We build firefighting equipment and sell it to fire brigades through dealers. Brigades ask for a radio-controlled tracked robot with a water cannon that goes where a crew can't stand.

1. Volume is 120 a year. Our own cost must stay under 30,000 euros each, for a list price near 60,000.
2. It throws 40 L/s at 0.8 MPa, at least 55 m at the best elevation, from straight jet to fog. Aim is 80 degrees to each side, and from level to 75 degrees up.
3. The jet must not tip it or push it back at any aim. Nobody will be there to anchor it.
4. The waterway is proved at 1.5 MPa.
5. Dealers screw their country's hose collecting head onto a male G3 thread at the rear. The cannon stands on the 3 inch class 150 flange pattern: 190 mm across, four M16 on a 152.4 mm circle. Nozzles fit a 2.5 inch NH thread.
6. Limits are 950 mm wide, 1,600 mm long with the nozzle level, 1,650 mm high with aerials, and 400 kg.
7. It drives at 1 m/s or more and drags hoses with a pull of 1,000 N on level ground.
8. It works 2.5 hours at a mean draw of 1,000 W and charges from 48 V, 20 A chargers.
9. It works outdoors in the wet, sealed to IP67, from -20 to 60 °C, and must stand the heat of a fire close by.
10. The operator sees the way ahead, the surroundings and where the water lands, and reads air temperature and gas.
11. A stop button, or loss of supply, halts the tracks at once and shuts the water within 6 s. The cannon can be aimed by hand without power.
12. Battery and electronics come out with the cannon left in place.
13. We cut, bend, weld, machine and paint metal. Regular suppliers do castings, forgings, gears, springs, extrusions, mouldings, formed and printed plastics, rubber and circuit boards.

---

## What the jet does to a light vehicle

At 0.8 MPa water leaves at √(2 × 800,000 / 1,000) = 40 m/s, so 40 L/s pushes back with 40 × 40 = 1,600 N. One minute of that flow is 2,400 kg of water. Against 400 kg, tank and pump are out: the robot drags hoses.

My mass estimate is 300 kg; a tally with screws and small parts gives 339 kg. I use the lighter figure for stability and the heavier for driving.

The jet's line passes through the tilt axis, 778 mm up and 428 mm ahead of the rear road wheels. A level full jet tips with 1,600 × 0.778 = 1,245 N m. Weight holds about 800 N m (2,943 N at an estimated 0.27 m).

| Option | Result |
|---|---|
| Lower cannon | 720 N m (90% of the hold) / 1,600 N = 0.45 m, below the 482 mm deck |
| Longer chassis | about 200 mm more behind the centre of mass: 1,645 mm, over the limit |
| Aluminium hull and deck | saves some 46 of 70 kg, but loses about 120 N m of hold |
| Throttle by elevation | chosen |

A valve in the feed pipe opens only as far as the tilt encoder allows: 0.45 MPa level, 0.5 at 10 degrees, 0.6 at 20, and 0.8 from 31 up. The moment at 31 degrees is 1,600 × (0.778 cos 31° − 0.428 sin 31°) = 714 N m. Keeping full pressure for high aim protects the throw; a smaller nozzle would lose it everywhere. A relief valve on the hose inlet, set to 0.9 MPa, dumps surges.

## Fitting drives and pipe into 950 mm

Each motor with brake and encoder is 234 mm long. Two in line with the sprockets, each with a 110 mm reducer, need 688 mm inside the hull and make the robot about 1,160 mm wide. So the motors lie lengthwise on right-angle reducers. Two 110 mm reducers and the 140 mm valve flanges fit the hull's 392 mm inside. Width over the side plates' screws is 861 mm.

The feed is DN80. Its 82.5 mm bore carries 40 L/s at 7.5 m/s; DN65 would run at 10.3 m/s with about twice the loss. Proof pressure gives 1.5 × 88.9 / (2 × 3.2) = 21 MPa in the wall.

## Tracks that stay taut

Rubber tracks 150 mm wide are bought; a track of our own would need a mould that the cost aim won't carry. Each side has three road wheels and a top roller on sprung arms, a front idler and a rear sprocket. The wheels are twins that straddle the track's guide horns. A spring pushes the idler forward through 18 mm as the arms move.

At the motor's peak the track pulls 220 / 0.134 = 1,640 N. With 850 N of idler force, 55 mm outside the outer bearing, the 35 mm shaft sees 2,490 × 55 / 4,209 = 33 MPa in bending, and 26 MPa in torsion.

## A cannon that doesn't steer itself

The outlet leaves the tilt ball on the right, 130 mm off centre. A jet from there would turn the pan axis with 1,600 × 0.13 = 208 N m. The elbow therefore loops back to the middle. A shaft through the ball ties it against the water's thrust, 1.5 × 6,362 mm² = 9.5 kN at proof.

| Axis | Needs | Has |
|---|---|---|
| Track, each | 90 N m (1,000 N of hose, 330 N rolling) | 3.5 × 35 × 0.9 = 110 N m; reducer 200 |
| Pan | 28 kg × 9.81 × sin 15° × 0.2 m = 14 N m on a slope, estimated, plus seals | 42 N m, 24°/s |
| Tilt | 12 kg × 9.81 × 0.4 m = 47 N m, estimated, plus seals | 90 N m, 10°/s |
| Nozzle sleeve | 1,100 N, estimated | 1,500 N |
| Water valve | supplier's rating | 40 N m |

Pan and tilt use single-start worms with a lead angle of 4.8 degrees, which hold at rest without brakes. A knob and a handwheel turn them by hand, and absolute encoders keep count without power. The overview camera's two axes come inside a bought unit.

## Heat, sight and supply

A spray head between cannon and mast rains 0.4 L/s at 0.6 MPa on deck and tracks. The mast puts the overview camera's eye at 1,163 mm, above the cannon's body; the whip aerial ends at 1,467 mm. A second camera rides on the elbow and a third looks out of the nose. The mast carries air and gas probes.

The battery holds 48 V × 60 Ah = 2,880 Wh. The stop button opens the contactor: the spring brakes close, and the water valve shuts itself in 5 s. Automatic drains on both sides of the valve empty the pipe against frost.

Coiled cables take up pan and tilt. Inside the hull, leads to deck, tray and battery have 300 mm to spare.

## Pieces without expensive tools

At 120 a year, 30,000 euros leaves no room for press tools or dies. Only shapes that can't be cut or turned get a pattern or a forming tool.

| Pieces | Material | Process and what it asks |
|---|---|---|
| Hull, deck, bridge | S235, mostly 2 to 6 mm | laser, bend, weld; reliefs at the deck's corners |
| Rails, arms, posts | S355 | laser, turn, weld; bearing seats bored after welding |
| Wheels, drive housings, nozzle barrel and sleeve | 6061-T6 | turned; round forms |
| Drive shafts; sprockets | 42CrMo4; wear steel | turned and ground; laser cut |
| Pipes, flanges | stainless 304 | sawn, cut, turned, welded |
| Cannon body, elbow | A356 | sand cast round one core each; milled on three sides, the elbow on four |
| Gear cases, control box | 6061-T6 | milled |
| Worms; pan wheel | stainless 420; phosphor bronze | turned, hardened; hobbed |
| Springs | spring steel | coiled |
| Drive cover | ABS | vacuum formed; 3 degrees of draft |
| Handwheels | PA12 | powder printed |

Bought: motors, reducers, tracks, dampers, valves, throated tilt wheel, battery, cameras, radios, hose inlet.

## Building and opening it

Weld and coat the hull; fit rails, drives, arms and tracks. Put in the pipe with its valve, then bridge and deck. Mast and cannon go on top. Tray and battery follow from below, through a belly hatch with twenty screws, and the side plates close the tracks last. Tray and battery leave the same way, with cannon and mast in place. The price is that the robot must stand on ramps. The 22 kg battery could fall on the mechanic, so a lifting table must bear it before its screws are loosened, on a block shorter than the battery that leaves them in reach, and a plate at the hatch must say so. Fuses are changed from above, under a lid on the after deck.

## Check against the brief

| Target | Verdict |
|---|---|
| 120 a year, 30,000 euros | not costed; served by bought tracks, cut and bent hull, few tools |
| 40 L/s at 0.8 MPa | **missed below 31°**, about 30 L/s level: is that enough for the buyer, or may the robot exceed 1,600 mm? To be tested above, as the ring gap gives 1,020 mm² × 40 m/s = 41 L/s before losses |
| 55 m throw | to be tested; 65 m estimated |
| Jet to fog | to be tested; the actuator has no reserve if friction reaches 0.2 |
| Aim | met: 90° each way, 0 to 85° |
| No tipping | to be tested; 714 of 800 N m to the rear is thin, so 40 kg of steel across the nose must add 40 × 9.81 × 0.7 = 275 N m; slope and hose drag lower the limit |
| No pushing back | to be tested; needs a ground friction of 0.37 |
| Proof 1.5 MPa | to be tested, relief port plugged |
| G3, flange, NH thread | met |
| Size | met: 861 wide, 1,445 long (about 1,515 with 70 mm more inlet nipple for the relief port), 1,467 high |
| 400 kg | to be weighed; the tally gives 339 kg, or 379 with the nose steel |
| 1 m/s; 1,000 N | met: 1.2 m/s; about 1,300 N on level ground |
| 2.5 h at 1,000 W | met at full capacity: 2.9 h; to be tested at -20 °C; 48 V, 20 A socket fitted |
| IP67, -20 to 60 °C | to be tested; the deck seals on sponge strips, and water can stand in elbow and nozzle, which must tilt up after use to drain |
| Fire's heat | to be tested |
| Views and readings | cameras, probes and radios are fitted; the operator's handset and screen are still to be chosen |
| Stop, hand aiming | stop met: water shut in 5 s; hand effort to be tested, as the gearmotors turn along |
| Service | met for battery and tray; to be tested for the two motor drivers, which hang under the bridge above the pipe |

Weak spots:
- The spray is fed downstream of the water valve, so cooling ends when the water is shut. It must branch off upstream, by a longer pipe, and its own valve must shut on a stop.
- The ABS cover stands little heat, and its top lies above the spray head. It must become aluminium sheet.
- The track drives' 220 N m peak exceeds the reducers' 200 N m rating and needs the supplier's consent or a lower current limit. The brakes can hold 10 × 35 = 350 N m, so a jolt on a braked track could overload them too. Brakes of 5 N m are needed: 5 × 35 = 175 N m, or 2,600 N for both tracks against the jet's 1,370. Friction in the reducer lifts the torque at which they slip to 175 / 0.9 = 194 N m, so its supplier must confirm that such a jolt does no harm.
- Vibration may make the worms creep.
- The relief valve sits on the collecting head, so a dealer's own head needs a G1 1/2 port for it. Without it a surge can tip the robot: the port must move to a longer inlet nipple.

## Still able to rear, run away or drop its battery

The model that follows has none of these changes yet. Nose steel, relief port, brakes and the battery's warning plate hold up its release; spray, cover and draining must be in before the heat and frost tests.

design.py (build123d, millimetres) builds the pieces and their assembly, and ends with product, the parts list, where each made piece names the folder of its shop programs. Its other words: bodies: what moves as one, the first standing still; joins: how the copies of a body hold; joints: a tree, each at 0 in the pose drawn; stops: copies that meet at the end of a range; loops: pins that close a linkage; couples: gears, screws, belts and cables; followers: pushed along until they touch; rolls: how it runs on the floor; springs: their two ends; cables: drawn only; order: each copy with the way it comes from, and how far; show: about six seconds of the product at work; along: threaded on before the wire is fixed; yearly: how many are made in a year; spec: the ratings, loads, sizes and flows of such a product; drives: what moves each axis; tools: tool points with their payload. Part 1 of 6:

FILE: design.py
"""Tracked firefighting robot with an electric monitor. x: to its left, y: to its rear, z: up."""
import math

from build123d import *


PITCH = {3: 0.5, 4: 0.7, 5: 0.8, 6: 1.0, 8: 1.25, 10: 1.5, 12: 1.75, 16: 2.0}  # ISO metric coarse
CLEAR = {3: 3.4, 4: 4.5, 5: 5.5, 6: 6.6, 8: 9, 10: 11, 12: 13.5, 16: 17.5}
CORE = {3: 2.5, 4: 3.3, 5: 4.2, 6: 5, 8: 6.8, 10: 8.5, 12: 10.2, 16: 14}
SIDES, LEAD_IN = (1, -1), 1  # left, right
EDGE_BREAK, CAST_BREAK = 0.3, 1  # chamfers where a hand meets a cut plate, or the rim of a casting's milled face
PRESS, SNUG, SLIP, SHRINK = 0.02, 0.01, 0.04, 0.09  # a bearing in its seat (N7) and on its shaft (k5); a shaft's clearance in a hub; a sleeve in a warmed casting

# Hull
HULL_HALF, SIDE_T, FLOOR_T, FLOOR_BEND = 200, 4, 4, 5
HULL_FRONT, HULL_REAR, HULL_BOTTOM, HULL_TOP = -460, 550, 125, 405
STERN_Y, STERN_Z = 408, 376  # the low after deck
HULL_INSIDE = HULL_HALF - SIDE_T
HULL_LINE = [(HULL_FRONT, HULL_TOP), (HULL_FRONT, 270), (-385, HULL_BOTTOM), (510, HULL_BOTTOM), (HULL_REAR, 180), (HULL_REAR, STERN_Z), (STERN_Y, STERN_Z), (STERN_Y, HULL_TOP)]
BOSS_D, BOSS_L = 25, 20
LEDGE_W, LEDGE_T, LEDGE_Z, LEDGE_Y = 40, 10, 385, (-300, 335)
LEDGE_SCREW_X = 172
TOW_X, TOW_Z, TOW_T = 150, 232, 10
LAMP_Z, LAMP_SCREW_X, LAMP_CUTOUT = 330, 100, (170, 40)
STOP_AT, ISOLATOR_AT, FUSES_AT, FUSES_SIZE = (135, 480), (-150, 480), (-78, 488), (60, 76, 26)  # on the after deck
SOCKET_X, VENT_X, SOCKET_Z = -160, 160, 318  # in the rear wall
HATCH_SIZE, HATCH_Y, HATCH_T, HATCH_PLAY, HATCH_SEAL = (350, 780), 30, 6, 1, (2, 1.6)  # in the belly; its gasket, free and squeezed
HATCH_LAND, HATCH_PITCHES, FRAME_T, FRAME_LAP, FRAME_LOBE = 11, (3, 7), 15, 5, 16  # its frame laps the floor from inside
FRAME_Z = HULL_BOTTOM + FLOOR_T
HATCH_Z = FRAME_Z - HATCH_SEAL[1] - HATCH_T
COUNTERSINK = 13.5  # ISO 10642 M6

# Deck
DECK_T, DECK_BEND, DECK_Z, DECK_SKIRT, DECK_BEVEL, DECK_CREASE, NOSE_Z = 2, 4, 482, 383, 39, -240, 449
SEAL_GAP, SEAL_T, SEAL_W, SEAL_LIP = 4, 5.5, 8, (2.5, 4)  # sponge strips under the skirt, bevelled from their thin top edge to lead it on
DECK_HALF, DECK_FRONT, DECK_REAR = HULL_HALF + SEAL_GAP + DECK_T, HULL_FRONT - SEAL_GAP - DECK_T, STERN_Y + SEAL_GAP + DECK_T
DECK_SCREW_Z, DECK_BUSH, BUSH_HEAD = 390, (14, 9, 4), 3  # head, shank, and how far it stands inside the wall; the skirt has 1 mm of play over each head
END_SCREWS = [73 * k for k in range(-2, 3)]
SIDE_SCREWS = (-335, -220, -110, 135)  # where a straight driver passes between wheels and track
SENSOR_X, SENSOR_Z, DECK_PLUG_AT = 29, 425, (108, 55)
ROD_AERIAL_AT, WHIP_AT, BEACON_Y, BEACON_SCREW = (130, 345), (-105, 380), 345, 19
OUTLET_Y, OUTLET_Z = -160, 424  # the monitor's supply socket, behind the track

# Track and wheels
TRACK_X, TRACK_W, BELT_T, LUG_H, HORN_H, TRACK_PITCH, TRACK_LINKS, SPROCKET_TEETH = 335, 150, 16, 20, 22, 84, 32, 10
IDLER_R, FRONT_WHEEL_R, WHEEL_R = 100, 82, 64
SPROCKET_R = SPROCKET_TEETH * TRACK_PITCH / math.tau - BELT_T / 2  # the cords lie in the middle of the belt
IDLER_AT, SPROCKET_AT = (-435, 318), (473, 215)
WHEEL_NOSE, WHEEL_IN, WHEEL_WEB, WHEEL_OUT, RIM_T = 22, 30, 46, 62, 8  # from the middle of the track
CAP_H, CAP_CIRCLE = 20, 62
WHEEL_BEARING = (20, 47, 14)  # 6204
AXLE_BOSS_D, PIVOT_BOSS_D, PIVOT_D, BUSH_D, BUSH_FLANGE = 60, 45, 25, 30, 2.5

# Suspension: pivot, direction of the arm, the side its damper is on, direction of the damper
ARM_L, ARM_T, ARM_EYE, ARM_LUG, ROLLER_LUG = 115, 15, 32, (95, 52), (154, 25)
BELT_TOP = BELT_T + LUG_H
ROAD_ARM_DROP, FRONT_ARM_DROP = 40, 13
ROAD_PIVOT_Z = BELT_TOP + WHEEL_R + ARM_L * math.sin(math.radians(ROAD_ARM_DROP))
FRONT_PIVOT_Z = BELT_TOP + FRONT_WHEEL_R + ARM_L * math.sin(math.radians(FRONT_ARM_DROP))
ARMS = {"front arm": ((-178, FRONT_PIVOT_Z), 180 + FRONT_ARM_DROP, -1, 34),
        "middle arm": ((6, ROAD_PIVOT_Z), -ROAD_ARM_DROP, 1, 80),
        "rear arm": ((195, ROAD_PIVOT_Z), -ROAD_ARM_DROP, 1, 102),
        "roller arm": ((82, 355), 155, 1, 273)}
DAMPER_L, DAMPER_STROKE, SPRING_FROM, SPRING_L, SPRING_D, SEAT_T, SEAT_THREAD, SEAT_HOLE = 190, 30, 35, 130, 54, 10, (36, 1.5), 5
DAMPER_SAG = 8  # the robot is drawn standing on its springs: each damper can open by this, and close by DAMPER_STROKE
SPRINGS = {"Spring": (7, 9, 141), "Heavy spring": (8.5, 7.5, 146), "Rear spring": (8, 6.5, 141)}  # wire, active coils, free length: 26, 75 and 66 N/mm, with 290, 1200 and 730 N as drawn
ARM_SPRINGS = {"front arm": "Heavy spring", "middle arm": "Spring", "rear arm": "Rear spring", "roller arm": "Spring"}  # the stiff ones take the track's pull in reverse, and the jet's recoil
PIN_D, PIN_L, PIN_THREAD = 12, 25, (10, 16)  # ISO 7379 shoulder screw
EYE_BORE, EYE_D, EYE_W, EYE_PLAY = 16, 25, 22, 0.5  # the rod's eye, on a journal of its post
RAIL_X, RAIL_T = HULL_HALF + BOSS_L, 10
RAIL_FACE = RAIL_X + RAIL_T
RAIL_LINE = [(-335, 268), (-215, 112), (-140, 112), (-90, 140), (235, 140), (370, 262), (370, 345), (120, 382), (-335, 382)]
RAIL_SCREWS = [(-273, 270), (-273, 364), (-215, 215), (-120, 160), (-20, 320), (100, 200), (200, 290), (310, 255)]
RAIL_WINDOWS = [((52, 272), 100), ((240, 232), 70), ((-151, 219), 60), ((-60, 272), 60), ((150, 240), 60)]
POST_SPIGOT, DOUBLER_H = 20, 62
SLIDE_W, SLIDE_END, SLIDE_TONGUE, SLIDE_PLAY, SLIDE_FLOAT = 52, -208, (4, 19), 0.3, 0.8  # it floats by more than rolled plate strays in thickness
BLOCK_Y, BLOCK_X, BLOCK_H, BLOCK_CUT, BLOCK_POCKET = (-322, -186), (320, 372), 84, 12, 20
BLOCK_POSTS, BLOCK_POST_D, BLOCK_GUIDE, BLOCK_PIN = (-299, -247), 40, 24, 18
TAIL_END, TAIL_X, TAIL_H, TAIL_WALL = -154, 358, 54, 12  # the block's low tail holds spring and jack bolt
JACK_GAP, JACK_TRAVEL, TAKE_UP = 5, 8, 18  # the bolt is the idler's back stop, with a gap for the wheels' droop; the spring follows 30 mm of slack forward
JACK_THREAD, JACK_L, JACK_HEAD, JACK_BORE, JACK_FLOOR = (20, 1.5), 54, (22, 6), 14, 6
DRAW_D, DRAW_L, DRAW_THREAD = 8, 30, (6, 11)  # ISO 7379 shoulder screw in the slide, with its head inside the jack bolt
IDLER_SPRING, IDLER_SPRING_D, IDLER_SPRING_L = (4.5, 4.5, 66), 34, TAIL_END - TAIL_WALL - SLIDE_END  # 850 N, and 210 N at the end of the take-up
PLATE_X, PLATE_T, STANDOFF_L, STANDOFF_HEX, STANDOFF_STUD = 422, 4, 62, 18, 16
PLATE_LINE = [(-396, 322), (-396, 284), (-266, 124), (450, 134), (469, 187), (545, 230), (533, 263), (0, 412)]
PLATE_POSTS, PLATE_POST_D, PLATE_SPIGOT = [(-107, 327), (335, 295)], 20, 15

# Track drive
SPROCKET_T, SPROCKET_CIRCLE, HUB_PILOT = 12, 86, 54
DRIVE_BEARING, DRIVE_SEAL = (35, 72, 17), (50, 72, 8)  # 6207
HOUSING_L, HOUSING_FLANGE, HOUSING_SPIGOT, HOUSING_CIRCLE = 100, 12, 80, 114
INNER_BEARING_X, OUTER_BEARING_X, HUB_END_X = 198, 271, 346
REDUCER_W, REDUCER_FACE, MOTOR_AXIS, MOTOR_FRAME, MOTOR_L, MOTOR_SCREW = 110, 108, 55, 108, 170, 44
DRIVE_RATIO, KEY_W, KEY_H, KEY_DEPTH, KEY_RISE, DRIVE_KEY_L = 35, 10, 8, 5, 3.3, 40  # DIN 6885 A
DRIVE_KEYS_X = (140, 322)

# Inside the hull
BATTERY_SIZE, BATTERY_Y, BATTERY_SCREW, BATTERY_DROP = (300, 430, 112), -100, (120, 229), 7  # its floor hangs that far below its ears
BATTERY_EAR, BATTERY_BAR = 4, (350, 25, 10)  # it hangs under two bars across the hatch's frame
BATTERY_Z = FRAME_Z + FRAME_T - BATTERY_EAR
TRAY_T, TRAY_Z, TRAY_HALF, TRAY_Y, TRAY_SCREW_X, TRAY_LUG = 5, 275, 154, (-405, -220), 146, (7, 30, 6)  # a lug's metal beyond its thread, its width and thickness
TRAY_SCREWS = [(side * TRAY_SCREW_X, y) for side in SIDES for y in (-305, -232)]
BOARD_AT, BOARD_SIZE, BOARD_HOLES, BOARD_T, BOARD_LIFT = (72, -352), (130, 90), (120, 80), 1.6, 8
TRAY_UNITS = {"Data radio": ((40, -262), (56, 56, 25)), "Video radio": ((106, -262), (56, 56, 25)),
              "Converter 24 V": ((-98, -358), (74, 64, 32)), "Converter 12 V": ((-98, -266), (74, 64, 32)),
              "Contactor": ((-32, -358), (46, 56, 58))}
SOCKETS = {**{name: (-45 + 18 * k, 35) for k, name in enumerate(("right driver", "radio", "air", "gas", "left driver", "stop"))},
           **{name: (-45 + 18 * k, -35) for k, name in enumerate(("supply", "contactor", "lamp", "spray", "beacon", "monitor"))}, "valve": (59, 17), "heat": (59, 0), "pressure": (59, -17)}  # on the controller board
UNIT_EAR = 6  # from a unit's end to its screw
BRIDGE_T, BRIDGE_HALF, BRIDGE_Y, BRIDGE_SCREWS = 6, 135, (-212, 328), (-185, -20, 140, 300)
BRIDGE_WINDOWS = (OUTLET_Y, -96, -32, 220, 284)
DRIVER_SIZE, DRIVER_Y, DRIVER_Z = (62, 140, 40), 95, 430
PIPE_D, PIPE_WALL, PIPE_Z, ELBOW_R = 88.9, 3.2, 300, 114.3  # DN80, long radius elbow
NIPPLE_FLANGE, NIPPLE_CIRCLE, NIPPLE_THREAD, NIPPLE_L = 130, 110, (87.9, 2.309), 36  # ISO 228 G3
RISER_FLANGE_T, PIPE_SOCKET = 20, 8
VALVE_Y, VALVE_L, VALVE_D, VALVE_DRIVE, VALVE_DRIVE_Z = 345, 46, 135, (84, 96, 84), 76  # a wafer of EN 558 series 20, centred by four class 150 bolts
VALVE_FLANGE, VALVE_FLANGE_T, PIPE_SETBACK = 140, 12, 4  # square, to pass between the reducers
RELIEF_THREAD, RELIEF_AT, RELIEF_BOSS, RELIEF_BORE, RELIEF_GRIP = (47.8, 2.309), (58, 88), 58, 38, 16  # ISO 228 G1 1/2, under the hose inlet
DRAINS_Y, GAUGE_Y, PORT_THREAD, PORT_SPIGOT, PORT_H = (250, 445), 190, (13.16, 1.337), (18, 3), 10  # ISO 228 G1/4
DRAIN_L, DRAIN_TUBE, DRAIN_SOCKET, DRAIN_HOLE, DRAIN_GRIP = 36, (8, 6), 14, 25, 2
SPRAY_Y, SPRAY_VALVE_L, SPRAY_PIPE, SPRAY_PIPE_L, SPRAY_THREAD_L, SPRAY_HOLE, SPRAY_JET = 128, 70, (14, 8), 380, 13, 22, 4  # the cooling spray stands between monitor and mast

# Mast
MAST_Y, MAST_W, MAST_D, MAST_WALL, MAST_TOP = 237, 110, 60, 3, 968
FOOT_SIZE, FOOT_T, FOOT_SCREWS = (184, 146), 6, [(x, y) for x in (-77, 77) for y in (-58, 0, 58)]
MAST_CAP_D, MAST_CAP_T, SPACER_L, CAMERA_SCREWS, CABLE_HOLE, WAY_HOLE, MAST_SOCKET_D = 168, 4, 22, (60, 90), 30, 40, 22
PROBE_Z, GAS_SENSOR_Z, COLLAR_PIPE = 931, 945, (76.1, 2.9)
CAMERA_Z = MAST_TOP + 2 * MAST_CAP_T + SPACER_L
CAMERA_D, CAMERA_BASE_H, CAMERA_AXIS, CAMERA_GAP = 138, 41, 165, 80

# Monitor: pan
PAN_Y, FLANGE_D, FLANGE_CIRCLE, BASE_FLANGE_T, BASE_H, BASE_PILOT, BASE_CIRCLE = -96, 190, 152.4, 16, 36, 100, 112  # 3 inch class 150 flange
SWIVEL_D, WATERWAY_D, CORD, GROOVE_W, GROOVE_DEPTH = 95, 78, 3, 4.15, 2.4
PAN_CASE_Z, PAN_CASE_H, PAN_CASE_R, PAN_POCKET_R, PAN_FLOOR, PAN_LID_CIRCLE, PAN_WORM_FACE = DECK_Z + BASE_H, 44, 104, 92, 6, 196, 80
BASE_SCREWS, PAN_WELL, PAN_RIM_FLOOR = 12, 126, 10  # the floor is thinner only under the screws' heads
PAN_WORM_Z, PAN_LID_Z = PAN_CASE_Z + PAN_CASE_H / 2, PAN_CASE_Z + PAN_CASE_H
PAN_BEARING, PAN_BEARINGS_Z = (95, 130, 18), (561, 612)  # 6919
NECK_D, NECK_TOP, BODY_Z, NECK_CIRCLE, PAN_KEY_L = 162, 632, 646, 134, 25
# Worm gears
MODULE, WORM_D, WORM_L, WHEEL_FACE, BACKLASH, PAN_TEETH, TILT_TEETH, PAN_HUB_D, TILT_HUB_D = 2, 24, 44, 20, 0.25, 88, 60, 108, 50
PRESSURE_ANGLE = 14.5  # two teeth always share the load
LEAD_ANGLE = math.degrees(math.asin(MODULE / WORM_D))
FACE_MODULE = MODULE / math.cos(math.radians(LEAD_ANGLE))
WORM_LEAD = math.pi * FACE_MODULE
PAN_CENTRES, TILT_CENTRES = ((FACE_MODULE * teeth + WORM_D) / 2 for teeth in (PAN_TEETH, TILT_TEETH))
WORM_BEARING, WORM_SEAL, WORM_SPIGOT, WORM_SCREWS, WORM_CAP_T = (15, 35, 11), (15, 26, 7), 2, (22, 38), 14  # 6202
WORM_ROOM, WORM_WALL, CUTTER_R, TILT_CASE_R, TILT_POCKET_D = 30, 30, 10, 69, 130
GEARBOX_T, GEARMOTOR_OFFSET, TANG_W, TANG_L = 22, 54, 5, 6
HAND_END_D, HAND_FLAT, HAND_END_L, PAN_HAND, TILT_HAND = 12, 10, 14, 100, 104

# Monitor: tilt
TILT_Y, TILT_Z, ELEVATION, TILT_RANGE = -145, 778, 31, 85
STOP_X, STOP_HEAD, STOP_R, STOP_DEPTH = 80, 13, 35, 11.5  # a screw head on the wheel's hub swings in a notch of the gear case's floor
BALL_R, HIP_R, HIP_Z, BODY_HALF, BODY_WALL, CHEEK_WALL, COLLAR_H = 102, 78, 50, 66, 10, 14, 28
FEED_SHIFT = 3  # the waterway lies off centre, so the wall grows from 8 to 12 toward the riser on the left cheek
TILT_SLEEVE_D, TILT_BUSH_D, TILT_SHAFT_D, TILT_BEARING, TILT_SEAT = 90, 98, 25, (25, 52, 16.25), 9.25  # 30205
ELBOW_D, ELBOW_WALL, ELBOW_BEND, ELBOW_FACE, ELBOW_PAD, OUTLET_U = 100, 8, 56, 68, 186, 240
ELBOW_LINE = [(-ELBOW_FACE, 0), (-130, 0), (-130, -108), (0, -177), (0, -OUTLET_U)]
SHAFT_BODY_D, SHAFT_TAPER, SHAFT_FLANGE, SHAFT_SCREWS, SHAFT_SEAT, SLEEVE_PLAY = 40, (14, 30), (70, 10), 8, 56, 0.1
SHAFT_CIRCLE, OUTLET_BORE, OUTLET_D, OUTLET_CIRCLE, SLEEVE_SEAT = 56, 72, 112, 95, 14
STEM_U, STEM_FOOT, STEM_FLATS, SIGHT_AT, SIGHT_FOOT, SIGHT_SCREW = 218, 66, 24, (-48, 146), 66, 11
GAUGE_THREAD, GAUGE_FEED, STEM_BORE = (22, 1.5), 10, (16, 112)  # the port that the brass stem closes
SIGHT_RISE, SIGHT_BACK, SIGHT_HALF, SIGHT_EARS, SIGHT_T = 69, 31, 39, 11, 3  # the camera's place on its bracket
BACK_T, TILT_CASE_H, TILT_CASE_FLOOR, TILT_CASE_CIRCLE, TILT_WORM_X, TILT_WORM_FACE, TILT_KEY_L = 2, 57, 16, 88, 97, 56, 32
TILT_CASE_X = BODY_HALF + BACK_T
COVER_X, COVER_WALL, COVER_DRAFT, COVER_SCREW = (67, 138), 2.5, 3, (100, -43)
COVER_LINE = [(-112, -80), (-20, -102), (172, -102), (172, 80), (-112, 84)]  # about the tilt axis
HUMP_Z, HUMP_R, GROMMET_HOLE, GROMMET_GRIP = 18, 88, 20, 0.8
BOX_BACK = PAN_CASE_R + 3
BOX_SIZE, BOX_WALL, BOX_FLOOR, BOX_PAD, LID_T, BOX_Z, BOX_MOUNT, LID_SCREWS = (190, 92, 34), 6, 5, 5, 6, 546, 50, (176, 78)
BRIDGE_BOARD_SIZE, BRIDGE_BOARD_HOLES, PLUG_PITCH, PLUG_Z, PLUG_LENGTHS = (140, 72), (130, 62), 24, 20, (128, 122, 70)
BOX_SOCKETS = {"pan encoder": (57, 13), "pan motor": (31, -21), "supply": (56, -12), "tilt motor": (31, 0), "nozzle motor": (31, 21), "turret": (49, 29), "lid": (-46, 31), "aerial": (-60.5, 23)}
BOX_GLAND_X, BOX_AERIAL_X = 62, -70
LID_BUTTON, LID_LIGHTS, LID_RECESS_AT, LID_RECESS = (18, -8), [(-22, 8), (62, 6)], (-68, -6), (14, 34, 2)
GASKET_T, LID_SPACER = 3, (4.3, 7, 2)

# Nozzle, measured along the jet from the tilt axis
HOSE_THREAD = (77.9, 3.387)  # 2.5 inch NH, 7.5 threads an inch
BARREL_D, BARREL_BORE, BARREL_U, SPIDER_U, SPIDER_T, SPIDER_HUB, SPIDER_D = 104, 66, (254, 535), 284, 10, 22, 73
GASKET_SEAT_U, GASKET_D, HOSE_RELIEF = SPIDER_U - 5, 74, 6  # the spider's bore starts behind the gasket, which is tight in it
SLEEVE_U, SLEEVE_STROKE, SLEEVE_RING, BAFFLE_U, BAFFLE_D = (416, 566), (-13, 12), 474, 548, 88
BANDS_U, BAND_W, BAND_T, SLEEVE_BORE, BAFFLE_FLATS = (423, 515), 6, 1.5, BARREL_D + 0.3, 30  # the sleeve runs on two PTFE bands
ACTUATOR_R, ACTUATOR_CLOCK, ACTUATOR_U, SLEEVE_PIN_U, SLEEVE_FLAT = 104, -35, 342, 512, 77
SKIRT_D, GUIDE_U, GUIDE_LUG, GUIDE_TONGUE = 118, 440, (18, 46, 7), (10, 24, 10)  # the lug on the sleeve's skirt; its tongue runs in the barrel's keyway
KEYWAY_U, KEYWAY_W, KEYWAY_DEPTH = (330, 466), 11, 4
SADDLE_U, SADDLE_T, SADDLE_SCREWS = (290, 396), 8, [(u, angle) for u in (298, 388) for angle in (-25, 25)]  # the actuator's foot

UP, DOWN = (Align.CENTER, Align.CENTER, Align.MIN), (Align.CENTER, Align.CENTER, Align.MAX)


def polar(r, degrees, about=(0, 0)):
    return about[0] + r * math.cos(math.radians(degrees)), about[1] + r * math.sin(math.radians(degrees))


def circle_of(d, count, first=0):
    return [polar(d / 2, first + 360 * k / count) for k in range(count)]


def corners(w, h):
    return [(x * w / 2, y * h / 2) for x in (-1, 1) for y in (-1, 1)]


def facing(origin, normal):
    """A place on a face, with z pointing out of the metal."""
    return Location(Plane(origin, z_dir=normal))


def on_top(points, z):
    return [Pos(x, y, z) for x, y in points]


def bore(places, d, depth):
    with Locations(*places):
        Cylinder(d / 2, depth, align=DOWN, mode=Mode.SUBTRACT)


def lead_in(place, d):
    """Chamfers the mouth of a bore that an O-ring or a bearing enters."""
    with Locations(place):
        Cone(d / 2 - 1, d / 2 + LEAD_IN, LEAD_IN + 1, align=DOWN, mode=Mode.SUBTRACT)


def break_rim(plate):
    """Chamfers a flat plate's outline and windows on both faces."""
    faces = plate.faces().sort_by(Axis.Z)
    chamfer(faces[0].edges() + faces[-1].edges(), EDGE_BREAK)


def tapped(places, d, depth):
    """Blind threads; the core hole runs three pitches deeper."""
    bore(places, d, depth)
    bore(places, CORE[d], depth + 3 * PITCH[d])


def counterbored(places, d, depth, through):
    bore(places, {4: 7.5, 6: 11, 8: 14.5, 10: 18}[d], depth)
    bore(places, CLEAR[d], through)


def half_section(outside, inside=(), edge=0.5):
    """Half the section of a round piece along z. Rows: (diameter, from, to), or with a second diameter for a cone. Square edges are chamfered."""
    def run(rows):
        return [p for d, a, b, *cone in rows for p in ((d / 2, a), ((cone[0] if cone else d) / 2, b))]
    ring = run(outside) + run(inside or [(0, outside[0][1], outside[-1][2])])[::-1]
    ring = [Vector(p) for p, q in zip(ring, ring[1:] + ring[:1]) if p != q]
    points = []
    for a, p, b in zip(ring[-1:] + ring[:-1], ring, ring[1:] + ring[:1]):
        square = (p - a).normalized().cross((b - p).normalized()).Z > 0.999
        if edge and square and p.X > 0 and min((a - p).length, (b - p).length) > 1.9 * edge:
            points += [p + (q - p).normalized() * edge for q in (a, b)]
        else:
            points.append(p)
    with BuildSketch(Plane.XZ) as sketch:
        Polygon(*points, align=None)
    return sketch.sketch


def groove(d, z, width=GROOVE_W, depth=GROOVE_DEPTH):
    """Cuts a groove with its middle at z into a diameter d."""
    revolve(half_section([(d + 2, z - width / 2, z + width / 2)], [(d - 2 * depth, z - width / 2, z + width / 2)], 0), Axis.Z, mode=Mode.SUBTRACT)


def folded(points, t, r, plane=Plane.XY):
    """The section of a bent sheet: one skin runs through the points, and the metal lies to its left."""
    line = [Vector(p) for p in points]
    left = [Vector(a.Y - b.Y, b.X - a.X).normalized() for a, b in zip(line, line[1:])]
    other = [p + (u + v) * (t / (1 + u.dot(v))) for p, u, v in zip(line, left[:1] + left, left + left[-1:])]
    with BuildSketch(plane) as sketch:
        Polygon(*line, *other[::-1], align=None)
        for p, q, u, v in zip(line[1:], other[1:], left, left[1:]):
            for corner, radius in zip((p, q), (r + t, r) if u.cross(v).Z > 0 else (r, r + t)):
                fillet(sketch.vertices().sort_by_distance(corner)[0], radius)
    return sketch.sketch


def rounded(points, r, plane=Plane.XY):
    with BuildSketch(plane) as sketch:
        Polygon(*points, align=None)
        fillet(sketch.vertices(), r)
    return sketch.sketch


def wrapped(circles, plane=Plane.XY):
    """The area inside a taut line round circles (centre, radius), taken counter-clockwise."""
    pairs = list(zip(circles, circles[1:] + circles[:1]))
    ways = [math.degrees(math.atan2(b[1] - a[1], b[0] - a[0]) - math.acos((r - s) / math.dist(a, b))) for (a, r), (b, s) in pairs]
    with BuildSketch(plane) as sketch:
        with BuildLine():
            for ((a, r), (b, s)), before, way in zip(pairs, ways[-1:] + ways, ways):
                CenterArc(a, r, before, (way - before) % 360)
                Line(polar(r, way, a), polar(s, way, b))
        make_face()
    return sketch.sketch


def key_seat(d, z, length, w=KEY_W, depth=KEY_DEPTH):
    """Cuts a round-ended keyway on the +x side of a diameter d."""
    with BuildPart(mode=Mode.PRIVATE) as cutter:
        with BuildSketch(Plane.YZ.offset(d / 2 - depth)):
            with Locations((0, z)):
                SlotOverall(length, w, rotation=90)
        extrude(amount=depth + 1)
    add(cutter.part, mode=Mode.SUBTRACT)


def hub_keyway(d, w=KEY_W):
    with Locations(((d / 2 + KEY_RISE) / 2, 0, 0)):
        Box(d / 2 + KEY_RISE, w, 800, mode=Mode.SUBTRACT)


# Suspension geometry in the side view (y, z)
def arm_point(arm, local):
    pivot, way, hand, _ = ARMS[arm]
    return polar(hand * local[1], way + 90, polar(local[0], way, pivot))


AXLES = {arm: arm_point(arm, (ARM_L, 0)) for arm in ARMS} | {"idler": IDLER_AT}
LUGS = {arm: arm_point(arm, ROLLER_LUG if arm == "roller arm" else ARM_LUG) for arm in ARMS}
DAMPER_POSTS = {arm: polar(DAMPER_L, ARMS[arm][3], LUGS[arm]) for arm in ARMS}
PIVOTS = {arm: ARMS[arm][0] for arm in ARMS}
PLATE_SCREWS = [(BLOCK_POSTS[0], IDLER_AT[1]), PIVOTS["front arm"], *PLATE_POSTS]
TRACK_LOOP = [(AXLES["front arm"], FRONT_WHEEL_R), (AXLES["rear arm"], WHEEL_R), (SPROCKET_AT, SPROCKET_R), (AXLES["roller arm"], WHEEL_R), (IDLER_AT, IDLER_R)]
SPROCKET_PHASE = 0  # a tooth points straight to the rear


def arm_travel(arm):
    """Degrees that the arm swings until its damper has opened, and until it has closed."""
    a, b = math.dist(PIVOTS[arm], LUGS[arm]), math.dist(PIVOTS[arm], DAMPER_POSTS[arm])
    drawn, *ends = (math.acos((a * a + b * b - c * c) / (2 * a * b)) for c in (DAMPER_L, DAMPER_L + DAMPER_SAG, DAMPER_L - DAMPER_STROKE))
    return [math.trunc(100 * math.degrees(drawn - end)) / 100 for end in ends]


def damper_swing(arm):
    """The range through which a damper leans about its post while the arm swings."""
    pivot, lug, post = (Vector(places[arm]) for places in (PIVOTS, LUGS, DAMPER_POSTS))
    swung = [pivot + (lug - pivot).rotate(Axis.Z, ARMS[arm][2] * end * share) for end in arm_travel(arm) for share in (0, 0.5, 1)]
    leans = [(post - lug).get_signed_angle(post - at, Vector(0, 0, 1)) for at in swung]
    return [round(min(leans) - 0.1, 1), round(max(leans) + 0.1, 1)]


# ---------------------------------------------------------------- Hull and deck
FUSE_SCREWS = [(FUSES_AT[0] + x, FUSES_AT[1] + y) for x, y in corners(FUSES_SIZE[0] - 12, FUSES_SIZE[1] + 16)]
HATCH_SCREWS = [((HATCH_SIZE[0] - 2 * HATCH_LAND) * (i / HATCH_PITCHES[0] - 0.5), (HATCH_SIZE[1] - 2 * HATCH_LAND) * (k / HATCH_PITCHES[1] - 0.5))
                for i in range(HATCH_PITCHES[0] + 1) for k in range(HATCH_PITCHES[1] + 1) if i in (0, HATCH_PITCHES[0]) or k in (0, HATCH_PITCHES[1])]


def hatch_outline(spare=0):
    with BuildSketch() as outline:
        RectangleRounded(*(size + 2 * spare for size in HATCH_SIZE), HATCH_LAND + spare)
    return outline.sketch


def hatch_ring(spare=0):
    """The land that the hatch seals on, with a lobe round each screw."""
    with BuildSketch() as land:
        add(hatch_outline(spare))
        Rectangle(*(size - 2 * HATCH_LAND for size in HATCH_SIZE), mode=Mode.SUBTRACT)
        with Locations(*HATCH_SCREWS):
            Circle(FRAME_LOBE / 2)
    return land.sketch


def hull_end_screws():
    return [facing((x, y, DECK_SCREW_Z), (0, way, 0)) for y, way in ((HULL_FRONT, -1), (STERN_Y, 1)) for x in END_SCREWS]


# Flanges, feet, spigots and fittings on hull, deck and gear cases are bedded on polyurethane sealant, and so are the heads of the screws that pass through a wall; it isn't drawn
# Every screw in metal is set with medium thread lock, as are both ends of the baffle stem.
def make_hull_floor():
    with BuildPart() as floor:
        extrude(folded(HULL_LINE, FLOOR_T, FLOOR_BEND, Plane.YZ), HULL_INSIDE, both=True)
        with BuildSketch(Plane.XZ.offset(-HULL_FRONT)):
            with Locations((0, LAMP_Z)):
                RectangleRounded(*LAMP_CUTOUT, 6)
        extrude(amount=-FLOOR_T, mode=Mode.SUBTRACT)
        bore([facing((side * LAMP_SCREW_X, HULL_FRONT, LAMP_Z), (0, -1, 0)) for side in SIDES], 4, FLOOR_T)
        bore(hull_end_screws(), DECK_BUSH[1] + 0.2, FLOOR_T)
        rear = facing((0, HULL_REAR, PIPE_Z), (0, 1, 0))
        bore([rear], 91, FLOOR_T)  # water inlet
        bore([facing((x, HULL_REAR, PIPE_Z + z), (0, 1, 0)) for x, z in circle_of(NIPPLE_CIRCLE, 4, 45)], CLEAR[8], FLOOR_T)
        bore([facing((SOCKET_X, HULL_REAR, SOCKET_Z), (0, 1, 0))], 24.5, FLOOR_T)
        bore([facing((VENT_X, HULL_REAR, SOCKET_Z), (0, 1, 0))], 12, FLOOR_T)
        bore(on_top([STOP_AT, ISOLATOR_AT], STERN_Z), 22.5, FLOOR_T)
        with BuildSketch(Plane.XY.offset(STERN_Z)):
            with Locations(FUSES_AT):
                RectangleRounded(FUSES_SIZE[0] + 1, FUSES_SIZE[1] + 1, 5)
        extrude(amount=-FLOOR_T, mode=Mode.SUBTRACT)
        bore(on_top(FUSE_SCREWS, STERN_Z), 4, FLOOR_T)
        bore([Pos(0, DRAINS_Y[1], FRAME_Z)], 16, FLOOR_T)
        extrude(Pos(0, HATCH_Y, HULL_BOTTOM) * hatch_outline(HATCH_PLAY), FLOOR_T, mode=Mode.SUBTRACT)
    return floor.part


def make_hatch_frame():  # welded in all round; its threads are blind
    with BuildPart() as frame:
        extrude(hatch_ring(HATCH_PLAY + FRAME_LAP), FRAME_T)
        tapped([facing((x, y, 0), (0, 0, -1)) for x, y in HATCH_SCREWS], 6, 10)
    return frame.part


def make_hatch_gasket():  # dry, and used again
    with BuildPart() as gasket:
        extrude(hatch_ring(), HATCH_SEAL[0])
        bore(on_top(HATCH_SCREWS, HATCH_SEAL[0]), CLEAR[6], HATCH_SEAL[0])
    return gasket.part


def make_hatch():  # with the robot on ramps, battery, tray and water valve come out through it, while deck, mast and monitor stay on
    with BuildPart() as hatch:
        extrude(hatch_outline(), HATCH_T)
        break_rim(hatch)
        with Locations(*[facing((x, y, 0), (0, 0, -1)) for x, y in HATCH_SCREWS]):
            CounterSinkHole(CLEAR[6] / 2, COUNTERSINK / 2, HATCH_T, 90)
        bore([Pos(0, DRAINS_Y[0] - HATCH_Y, HATCH_T)], DRAIN_HOLE, HATCH_T)
    return hatch.part


def make_battery_bar():
    with BuildPart() as bar:
        Box(*BATTERY_BAR, align=UP)
        bore(on_top([(side * BATTERY_SCREW[0], 0) for side in SIDES], BATTERY_BAR[2]), 8, BATTERY_BAR[2])
    return bar.part


def make_tray_lug():
    nose, w, t = TRAY_LUG
    with BuildPart() as lug:
        with Locations((-nose, 0)):
            Box(nose + HULL_INSIDE - TRAY_SCREW_X, w, t, align=(Align.MIN, Align.CENTER, Align.MIN))
        bore([Pos(0, 0, t)], 6, t)
    return lug.part


def make_hull_side():
    with BuildPart() as side:
        with BuildSketch() as outline:
            Polygon(*HULL_LINE, align=None)
            fillet([v for v in outline.vertices() if v.Y < STERN_Z or v.X == HULL_REAR], FLOOR_BEND + FLOOR_T)
            fillet(outline.vertices().sort_by_distance((STERN_Y, STERN_Z))[0], FLOOR_BEND)
        extrude(amount=SIDE_T)
        break_rim(side)
        bore(on_top([SPROCKET_AT], SIDE_T), HOUSING_SPIGOT + 0.4, SIDE_T)
        bore([Pos(*SPROCKET_AT) * p for p in on_top(circle_of(HOUSING_CIRCLE, 6), SIDE_T)], CLEAR[8], SIDE_T)
        bore(on_top([(y, DECK_SCREW_Z) for y in SIDE_SCREWS], SIDE_T), DECK_BUSH[1] + 0.2, SIDE_T)
    return side.part


def make_hull_boss():  # welded on, so that its thread is blind
    with BuildPart() as boss:
        revolve(half_section([(BOSS_D, 0, BOSS_L)]), Axis.Z)
        bore([Pos(0, 0, BOSS_L)], 10, BOSS_L)
    return boss.part


def make_deck_bush():  # welded in; the skirt is drawn onto its head, which sets the sponge's squeeze
    head, shank, inside = DECK_BUSH
    with BuildPart() as bush:
        revolve(half_section([(shank, -SIDE_T - inside, 0), (head, 0, BUSH_HEAD - 0.5), (head, BUSH_HEAD - 0.5, BUSH_HEAD, head - 1)], [(5, -SIDE_T - inside, BUSH_HEAD)], 0), Axis.Z)
    return bush.part


def make_hull_ledge():
    with BuildPart() as ledge:
        with Locations((HULL_INSIDE - LEDGE_W / 2 - LEDGE_SCREW_X, sum(LEDGE_Y) / 2)):
            Box(LEDGE_W, LEDGE_Y[1] - LEDGE_Y[0], LEDGE_T)
        bore(on_top([(0, y) for y in BRIDGE_SCREWS], LEDGE_T / 2), 8, LEDGE_T)
    return ledge.part


def make_tow_eye():
    with BuildPart() as eye:
        with BuildSketch():
            Rectangle(32, 60, align=(Align.MIN, Align.CENTER))
            with Locations((32, 0)):
                Circle(30)
                Circle(14, mode=Mode.SUBTRACT)
        extrude(amount=TOW_T)
    return eye.part


SEAL_SECTION = [(-SEAL_W, 0), (0, 0), (0, SEAL_LIP[0]), (-SEAL_LIP[1], SEAL_T), (-SEAL_W, SEAL_T)]  # y up from the hull's rim, z outward


def seal_strip(length):
    with BuildPart() as strip:
        with BuildSketch(Plane.YZ):
            Polygon(*SEAL_SECTION, align=None)
        extrude(amount=length / 2, both=True)
    return strip.part


def make_side_seal():
    return seal_strip(STERN_Y - HULL_FRONT)


def make_end_seal():
    return seal_strip(2 * (HULL_HALF + SEAL_GAP))


NOSE_SLOPE = math.degrees(math.atan2(DECK_Z - NOSE_Z, DECK_CREASE - DECK_FRONT))
BEACON_PLACE = Pos(DECK_HALF - DECK_BEVEL / 2, BEACON_Y, DECK_Z - DECK_BEVEL / 2) * Rot(0, 45, 0)
MONITOR_BOLTS = [(x, PAN_Y + y) for x, y in circle_of(FLANGE_CIRCLE, 4, 45)]
MAST_BOLTS = [(x, MAST_Y + y) for x, y in FOOT_SCREWS]


def deck_screws():
    ends = [p * Pos(0, 0, SEAL_GAP + DECK_T) for p in hull_end_screws()]
    return ends + [facing((side * DECK_HALF, y, DECK_SCREW_Z), (side, 0, 0)) for side in SIDES for y in SIDE_SCREWS]


def folded_deck():
    """The deck as it leaves the brake."""
    top, seam = DECK_HALF - DECK_BEVEL, 0.35  # seams and corner reliefs are TIG welded tight and ground before coating; the weld isn't drawn
    middle, relief, corner = top - 5, 1, DECK_BEND + DECK_T + 0.5
    crease = Pos(0, DECK_CREASE, DECK_Z)
    mitre = Plane(crease * Rot(NOSE_SLOPE / 2 - 90, 0, 0))
    skirt = [(DECK_HALF, DECK_SKIRT - DECK_Z), (DECK_HALF, -DECK_BEVEL), (top, 0), (middle, 0)]
    with BuildPart() as main_side:
        extrude(folded(skirt, DECK_T, DECK_BEND, Plane(crease * Rot(90, 0, 0))), DECK_REAR - DECK_T - seam - DECK_CREASE, dir=(0, 1, 0))
        split(bisect_by=mitre.offset(seam / 2), keep=Keep.TOP)
    with BuildPart() as nose_side:
        slope = Plane(crease * Rot(90 + NOSE_SLOPE, 0, 0))
        extrude(folded(skirt, DECK_T, DECK_BEND, slope), 260, dir=slope.z_dir)
        split(bisect_by=mitre.offset(-seam / 2), keep=Keep.BOTTOM)
        split(bisect_by=Plane.XZ.offset(-DECK_FRONT - DECK_T - seam), keep=Keep.BOTTOM)
        split(bisect_by=Plane.XY.offset(DECK_SKIRT), keep=Keep.TOP)
    with BuildPart() as deck:
        line = [(DECK_REAR, DECK_SKIRT), (DECK_REAR, DECK_Z), (DECK_CREASE, DECK_Z), (DECK_FRONT, NOSE_Z), (DECK_FRONT, DECK_SKIRT)]
        extrude(folded(line, DECK_T, DECK_BEND, Plane.YZ), middle, both=True)
        for y, z in ((DECK_FRONT + DECK_T, NOSE_Z), (DECK_REAR, DECK_Z)):  # the end faces close the bevels
            with BuildSketch(Plane.XZ.offset(-y)):
                half = [(DECK_HALF, DECK_SKIRT), (DECK_HALF, z - DECK_BEVEL), (top + corner, z - corner)]
                Polygon(*half, *[(-a, b) for a, b in half[::-1]], align=None)
            extrude(amount=DECK_T, dir=(0, -1, 0))
        for side, up in ((main_side, Vector(0, 0, 1)), (nose_side, slope.y_dir)):  # a flange's ends are cut square to the sheet
            skin = Shell([face for face in side.faces() if face.normal_at().dot(up + Vector(1, 0, 0)) > 0.9])
            flange = Solid.thicken(skin, -DECK_T)
            add(flange)
            mirror(flange, Plane.YZ)
        inset = DECK_T + (seam + corner) / 2
        with Locations(*[(side * (middle + relief / 2), y, z) for side in SIDES for y, z in ((DECK_FRONT + inset, NOSE_Z), (DECK_CREASE, DECK_Z), (DECK_REAR - inset, DECK_Z))]):
            Box(relief, corner, 14, mode=Mode.SUBTRACT)
        bore(deck_screws(), CLEAR[5] + 1, DECK_T)
        bore([facing((side * SENSOR_X, DECK_FRONT, SENSOR_Z), (0, -1, 0)) for side in SIDES], 24.5, DECK_T)
        bore(on_top([(0, PAN_Y)], DECK_Z), SWIVEL_D + 3, DECK_T)
        bore(on_top(MONITOR_BOLTS, DECK_Z), 19, DECK_T)
        bore(on_top(MAST_BOLTS, DECK_Z), 9, DECK_T)
        bore(on_top([(0, MAST_Y)], DECK_Z), WAY_HOLE + 8, DECK_T)
        bore(on_top([ROD_AERIAL_AT, WHIP_AT], DECK_Z) + [facing((DECK_HALF, OUTLET_Y, OUTLET_Z), (1, 0, 0))], 16.3, DECK_T)
        bore([BEACON_PLACE * Pos(0, side * BEACON_SCREW) for side in SIDES], CLEAR[5], DECK_T)
        bore([BEACON_PLACE], 8, DECK_T)
        bore([Pos(0, SPRAY_Y, DECK_Z)], SPRAY_HOLE, DECK_T)
        bore(on_top([DECK_PLUG_AT], DECK_Z), CLEAR[12], DECK_T)
    return deck.part


def make_deck():
    with BuildPart() as deck:
        add(folded_deck())
        hem = [e for e in deck.edges().filter_by_position(Axis.Z, DECK_SKIRT - 0.1, DECK_SKIRT + 0.1) if e.length > 2 * DECK_T]
        flats = [face for face in deck.faces().filter_by(GeomType.PLANE) if face.area > DECK_BEVEL ** 2]
        ends = [face for face in flats if abs(face.normal_at().Y) > 0.9]
        flanges = [face for face in flats if face.normal_at().X * face.center().X > 1]  # their outer skins
        seams = [e for face in ends + flanges for e in face.outer_wire().edges() if abs(e.center().X) > DECK_HALF - DECK_BEVEL and abs((e % 0.5).Y) < 0.5]
        chamfer(hem + seams, EDGE_BREAK)  # the hem on the router, the edges at the seams with the hand grinder
    return deck.part


def make_side_plate():
    with BuildPart() as plate:
        extrude(rounded(PLATE_LINE, 8), PLATE_T)
        break_rim(plate)
        bore(on_top(PLATE_SCREWS, PLATE_T), CLEAR[8] + 1, PLATE_T)
    return plate.part


def unit_screws(at, size):
    return [(at[0], at[1] + way * (size[1] / 2 + UNIT_EAR)) for way in SIDES]


def driver_place(side):
    return Pos(side * (BRIDGE_HALF - BRIDGE_T), DRIVER_Y, DRIVER_Z) * Rot(0, -90 * side, 0)


def make_bridge():  # carries monitor, mast and motor drivers
    top, foot = DECK_Z - DECK_T, LEDGE_Z + BRIDGE_T
    half = [(HULL_INSIDE - 6, foot), (BRIDGE_HALF, foot), (BRIDGE_HALF, top)]
    with BuildPart() as bridge:
        extrude(folded(half + [(-x, z) for x, z in half[::-1]], BRIDGE_T, 8, Plane.XZ.offset(-BRIDGE_Y[0])), BRIDGE_Y[1] - BRIDGE_Y[0], dir=(0, 1, 0))
        bore(on_top([(side * LEDGE_SCREW_X, y) for side in SIDES for y in BRIDGE_SCREWS], foot), 10.5, BRIDGE_T)
        bore(on_top([(0, PAN_Y)], top), SWIVEL_D + 1, BRIDGE_T)
        bore(on_top(MONITOR_BOLTS, top), CLEAR[16], BRIDGE_T)
        bore(on_top(MAST_BOLTS, top), 6, BRIDGE_T)
        bore(on_top([DECK_PLUG_AT], top), 12, BRIDGE_T)
        bore(on_top([(0, MAST_Y)], top), MAST_SOCKET_D + 0.5, BRIDGE_T)
        bore([facing((side * BRIDGE_HALF, y, DRIVER_Z + 2), (side, 0, 0)) for side in SIDES for y in BRIDGE_WINDOWS], WAY_HOLE, BRIDGE_T)
        with BuildSketch(Plane.XY.offset(top)):
            with Locations((0, (PAN_Y + MAST_Y) / 2 + 10)):
                RectangleRounded(190, 130, 20)
        extrude(amount=-BRIDGE_T, mode=Mode.SUBTRACT)
        bore([driver_place(side) * p for side in SIDES for p in on_top(unit_screws((0, 0), DRIVER_SIZE), 0)], 4, BRIDGE_T)
    return bridge.part


def make_tray():  # screwed on from below
    with BuildPart() as tray:
        with BuildSketch(Plane.XY.offset(TRAY_Z - TRAY_T)):
            with Locations((0, sum(TRAY_Y) / 2)):
                RectangleRounded(2 * TRAY_HALF, TRAY_Y[1] - TRAY_Y[0], 6)
        extrude(amount=TRAY_T)
        bore(on_top(TRAY_SCREWS, TRAY_Z), CLEAR[6] + 0.4, TRAY_T)
        bore(on_top([p for unit in TRAY_UNITS.values() for p in unit_screws(*unit)], TRAY_Z), 4, TRAY_T)
        bore([Pos(*BOARD_AT) * p for p in on_top(corners(*BOARD_HOLES), TRAY_Z)], 3, TRAY_T)
    return tray.part


def bare_board(size, holes):
    with BuildPart() as board:
        with BuildSketch():
            RectangleRounded(*size, 3)
        extrude(amount=BOARD_T)
        bore(on_top(corners(*holes), BOARD_T), 3.2, BOARD_T)
    return board.part


def make_controller_board():
    return bare_board(BOARD_SIZE, BOARD_HOLES)


def make_monitor_board():
    return bare_board(BRIDGE_BOARD_SIZE, BRIDGE_BOARD_HOLES)


# ---------------------------------------------------------------- Running gear
def make_rail():
    posts = [*PIVOTS.values(), *DAMPER_POSTS.values(), *[(y, IDLER_AT[1]) for y in BLOCK_POSTS]]
    with BuildPart() as rail:
        extrude(rounded(RAIL_LINE, 20), RAIL_T)
        for at, d in RAIL_WINDOWS:
            bore(on_top([at], RAIL_T), d, RAIL_T)
        break_rim(rail)
        bore(on_top(posts, RAIL_T), POST_SPIGOT + 0.3, RAIL_T)
        bore(on_top(PLATE_POSTS, RAIL_T), PLATE_SPIGOT + 0.3, RAIL_T)
        bore(on_top(RAIL_SCREWS, RAIL_T), 12, RAIL_T)
    return rail.part


def post(rows, thread, depth, spigot=POST_SPIGOT):
    """A post of the rail: fillet welded all round, plug welded from behind, and tapped at its end."""
    with BuildPart() as part:
        revolve(half_section([(spigot, 2 - RAIL_T, 0), *rows]), Axis.Z)
        tapped([Pos(0, 0, rows[-1][2])], thread, depth)
    return part.part


def make_pivot_post():
    shoulder = TRACK_X - WHEEL_NOSE - RAIL_FACE
    return post([(35, 0, shoulder), (PIVOT_D - 0.05, shoulder, shoulder + 2 * WHEEL_NOSE + 0.5)], 10, 22)


def make_rail_doubler():  # welded on all round; it carries the idler's moment from post to post
    span = BLOCK_POSTS[1] - BLOCK_POSTS[0]
    with BuildPart() as doubler:
        with BuildSketch():
            RectangleRounded(span + DOUBLER_H - 2, DOUBLER_H, 20)
        extrude(amount=RAIL_T)
        bore(on_top([(side * span / 2, 0) for side in SIDES], RAIL_T), BLOCK_POST_D + 0.3, RAIL_T)
    return doubler.part


EYE_SHOULDER = TRACK_X - (EYE_W + EYE_PLAY) / 2 - RAIL_FACE


def make_damper_post():  # the rod's eye sits on its journal, which bends with 100 MPa at full stroke; the screw only keeps the eye on
    return post([(28, 0, EYE_SHOULDER), (EYE_BORE - SLIP, EYE_SHOULDER, EYE_SHOULDER + EYE_W + EYE_PLAY)], 8, 13)


def make_tensioner_post():  # the slide runs on its step, and the block is screwed down on that step's end
    shoulder = TRACK_X - ARM_T / 2 - RAIL_FACE
    step = shoulder + ARM_T + SLIDE_FLOAT
    return post([(BLOCK_POST_D, 0, shoulder), (BLOCK_GUIDE, shoulder, step), (BLOCK_PIN, step, TRACK_X + WHEEL_NOSE - RAIL_FACE)], 10, 22)


def make_plate_post():
    return post([(PLATE_POST_D, 0, PLATE_X - RAIL_FACE)], 8, 17, PLATE_SPIGOT)


def make_plate_standoff():
    with BuildPart() as standoff:
        with BuildSketch():
            RegularPolygon(STANDOFF_HEX / 2, 6, major_radius=False)
        extrude(amount=STANDOFF_L)
        revolve(half_section([(10, -STANDOFF_STUD, -3), (7.8, -3, 0), (STANDOFF_HEX, 0, 2)], edge=0), Axis.Z)
        chamfer(standoff.edges().group_by(Axis.Z)[0], 1)
        tapped([Pos(0, 0, STANDOFF_L)], 8, 17)
    return standoff.part

ARM_NIPPLE = facing((-ARM_EYE, 0, 0), (-1, 0, 0))  # grease goes in between the two bushes, and drives water and grit out at their flanges


def arm_plate(lug):
    with BuildPart() as arm:
        with BuildSketch() as outline:
            add(wrapped([((0, 0), ARM_EYE), ((ARM_L, 0), 40)]))
            add(wrapped([((ARM_L, 0), 22), (lug, 14)]))
            fillet([v for v in outline.vertices() if 38 < math.dist((v.X, v.Y), (ARM_L, 0)) < 42 and math.dist((v.X, v.Y), lug) < 32 and math.dist((v.X, v.Y), lug) > 14.1], 4)
        extrude(amount=ARM_T / 2, both=True)
        for at, d in (((0, 0), PIVOT_BOSS_D + 0.3), ((ARM_L, 0), AXLE_BOSS_D + 0.3), (lug, PIN_D + 0.03)):
            bore(on_top([at], ARM_T / 2), d, ARM_T)
        bore([ARM_NIPPLE], 6, ARM_EYE)
    return arm.part


def make_road_arm():
    return arm_plate(ARM_LUG)


def make_roller_arm():
    return arm_plate(ROLLER_LUG)


def make_pivot_boss():
    half = WHEEL_NOSE - BUSH_FLANGE
    with BuildPart() as boss:
        revolve(half_section([(PIVOT_BOSS_D, -half, half)], [(BUSH_D, -half, half)]), Axis.Z)
        bore([ARM_NIPPLE], 4, ARM_EYE)
    return boss.part


def make_axle_boss():
    _, outer, width = WHEEL_BEARING
    seat = WHEEL_NOSE - width - 0.2
    with BuildPart() as boss:
        revolve(half_section([(AXLE_BOSS_D, -WHEEL_NOSE, WHEEL_NOSE)], [(outer - PRESS, -WHEEL_NOSE, -seat), (40, -seat, seat), (outer - PRESS, seat, WHEEL_NOSE)]), Axis.Z)
    return boss.part


def make_axle():
    d, _, width = WHEEL_BEARING
    collar, end = WHEEL_NOSE - width, WHEEL_WEB - 1
    with BuildPart() as axle:
        revolve(half_section([(d - 0.05, -end, -WHEEL_NOSE), (d + SNUG, -WHEEL_NOSE, -collar), (26, -collar, collar), (d + SNUG, collar, WHEEL_NOSE), (d - 0.05, WHEEL_NOSE, end)]), Axis.Z)
        tapped([facing((0, 0, way * end), (0, 0, way)) for way in SIDES], 10, 20)
    return axle.part


def wheel(r):
    """One half of a twin wheel; z is measured from the middle of the track."""
    with BuildPart() as part:
        outside = [(27, WHEEL_NOSE, WHEEL_IN), (2 * r, WHEEL_IN, WHEEL_OUT - 3), (2 * r - 6, WHEEL_OUT - 3, WHEEL_OUT)]
        revolve(half_section(outside, [(WHEEL_BEARING[0], WHEEL_NOSE, WHEEL_WEB), (2 * (r - RIM_T), WHEEL_WEB, WHEEL_OUT)], 1), Axis.Z)
        bore(on_top(circle_of(CAP_CIRCLE, 4), WHEEL_WEB), 6, WHEEL_WEB - WHEEL_IN)
    return part.part


def make_idler_wheel():
    return wheel(IDLER_R)


def make_front_wheel():
    return wheel(FRONT_WHEEL_R)


def make_road_wheel():
    return wheel(WHEEL_R)


def make_wheel_cap():
    with BuildPart() as cap:
        revolve(half_section([(96, 0, 13), (82, 13, CAP_H)], [(40, 0, 15), (0, 15, CAP_H)], 1.5), Axis.Z)
        bore(on_top(circle_of(CAP_CIRCLE, 4), CAP_H), CLEAR[6], CAP_H)
    return cap.part


def coil(d, wire, length):
    with BuildPart() as spring:
        revolve(half_section([(d, 0, length)], [(d - 2 * wire, 0, length)], 0), Axis.Z)
    return spring.part


def make_spring():
    return coil(SPRING_D, SPRINGS["Spring"][0], SPRING_L)


def make_heavy_spring():
    return coil(SPRING_D, SPRINGS["Heavy spring"][0], SPRING_L)


def make_rear_spring():
    return coil(SPRING_D, SPRINGS["Rear spring"][0], SPRING_L)


def make_idler_spring():
    return coil(IDLER_SPRING_D, IDLER_SPRING[0], IDLER_SPRING_L)


def make_spring_seat():  # its thread passes over the damper's eye; a pin spanner runs it on while a press holds the spring down
    with BuildPart() as seat:
        revolve(half_section([(SPRING_D, 0, SEAT_T)], [(SEAT_THREAD[0], 0, SEAT_T)], 0.8), Axis.Z)
        bore([facing((x, y, SEAT_T / 2), (x, y, 0)) for x, y in circle_of(SPRING_D, 4, 45)], SEAT_HOLE, 5)
    return seat.part


def make_idler_slide():
    length, (front, rear) = SLIDE_END - IDLER_AT[0], (BLOCK_POSTS[0] - JACK_TRAVEL, BLOCK_POSTS[1] + TAKE_UP - SLIDE_PLAY)
    with BuildPart() as slide:
        with BuildSketch() as outline:
            Circle(40)
            Rectangle(length, SLIDE_W, align=(Align.MIN, Align.CENTER))
            fillet(outline.vertices().filter_by_position(Axis.X, 20, 39), 10)
            with Locations((length, 0)):  # centres the spring
                Rectangle(*SLIDE_TONGUE, align=(Align.MIN, Align.CENTER))
            with Locations(((front + rear) / 2 - IDLER_AT[0], 0)):
                SlotCenterToCenter(rear - front, BLOCK_GUIDE + 2 * SLIDE_PLAY, mode=Mode.SUBTRACT)
        extrude(amount=ARM_T / 2, both=True)
        bore([Pos(0, 0, ARM_T / 2)], AXLE_BOSS_D + 0.3, ARM_T)
        bore([facing((length + SLIDE_TONGUE[0], 0, 0), (1, 0, 0))], DRAW_THREAD[0], 20)
    return slide.part


def make_jack_bolt():  # screwed out by 22 mm, its floor takes the draw screw's head along and pulls the idler 3 mm behind its place, for fitting the track
    across, head = JACK_HEAD
    with BuildPart() as bolt:
        Cylinder(JACK_THREAD[0] / 2, JACK_L, align=DOWN)
        chamfer(bolt.edges().group_by(Axis.Z)[0], LEAD_IN)
        hexagon(across, head)
        bore([Pos(0, 0, head)], JACK_BORE, head + JACK_L - JACK_FLOOR)
        bore([Pos(0, 0, head)], CLEAR[DRAW_D], head + JACK_L)
    return bolt.part


CHANNEL_FLOOR, SPRING_ROOM = ARM_T / 2 + SLIDE_FLOAT, IDLER_SPRING_D + 2
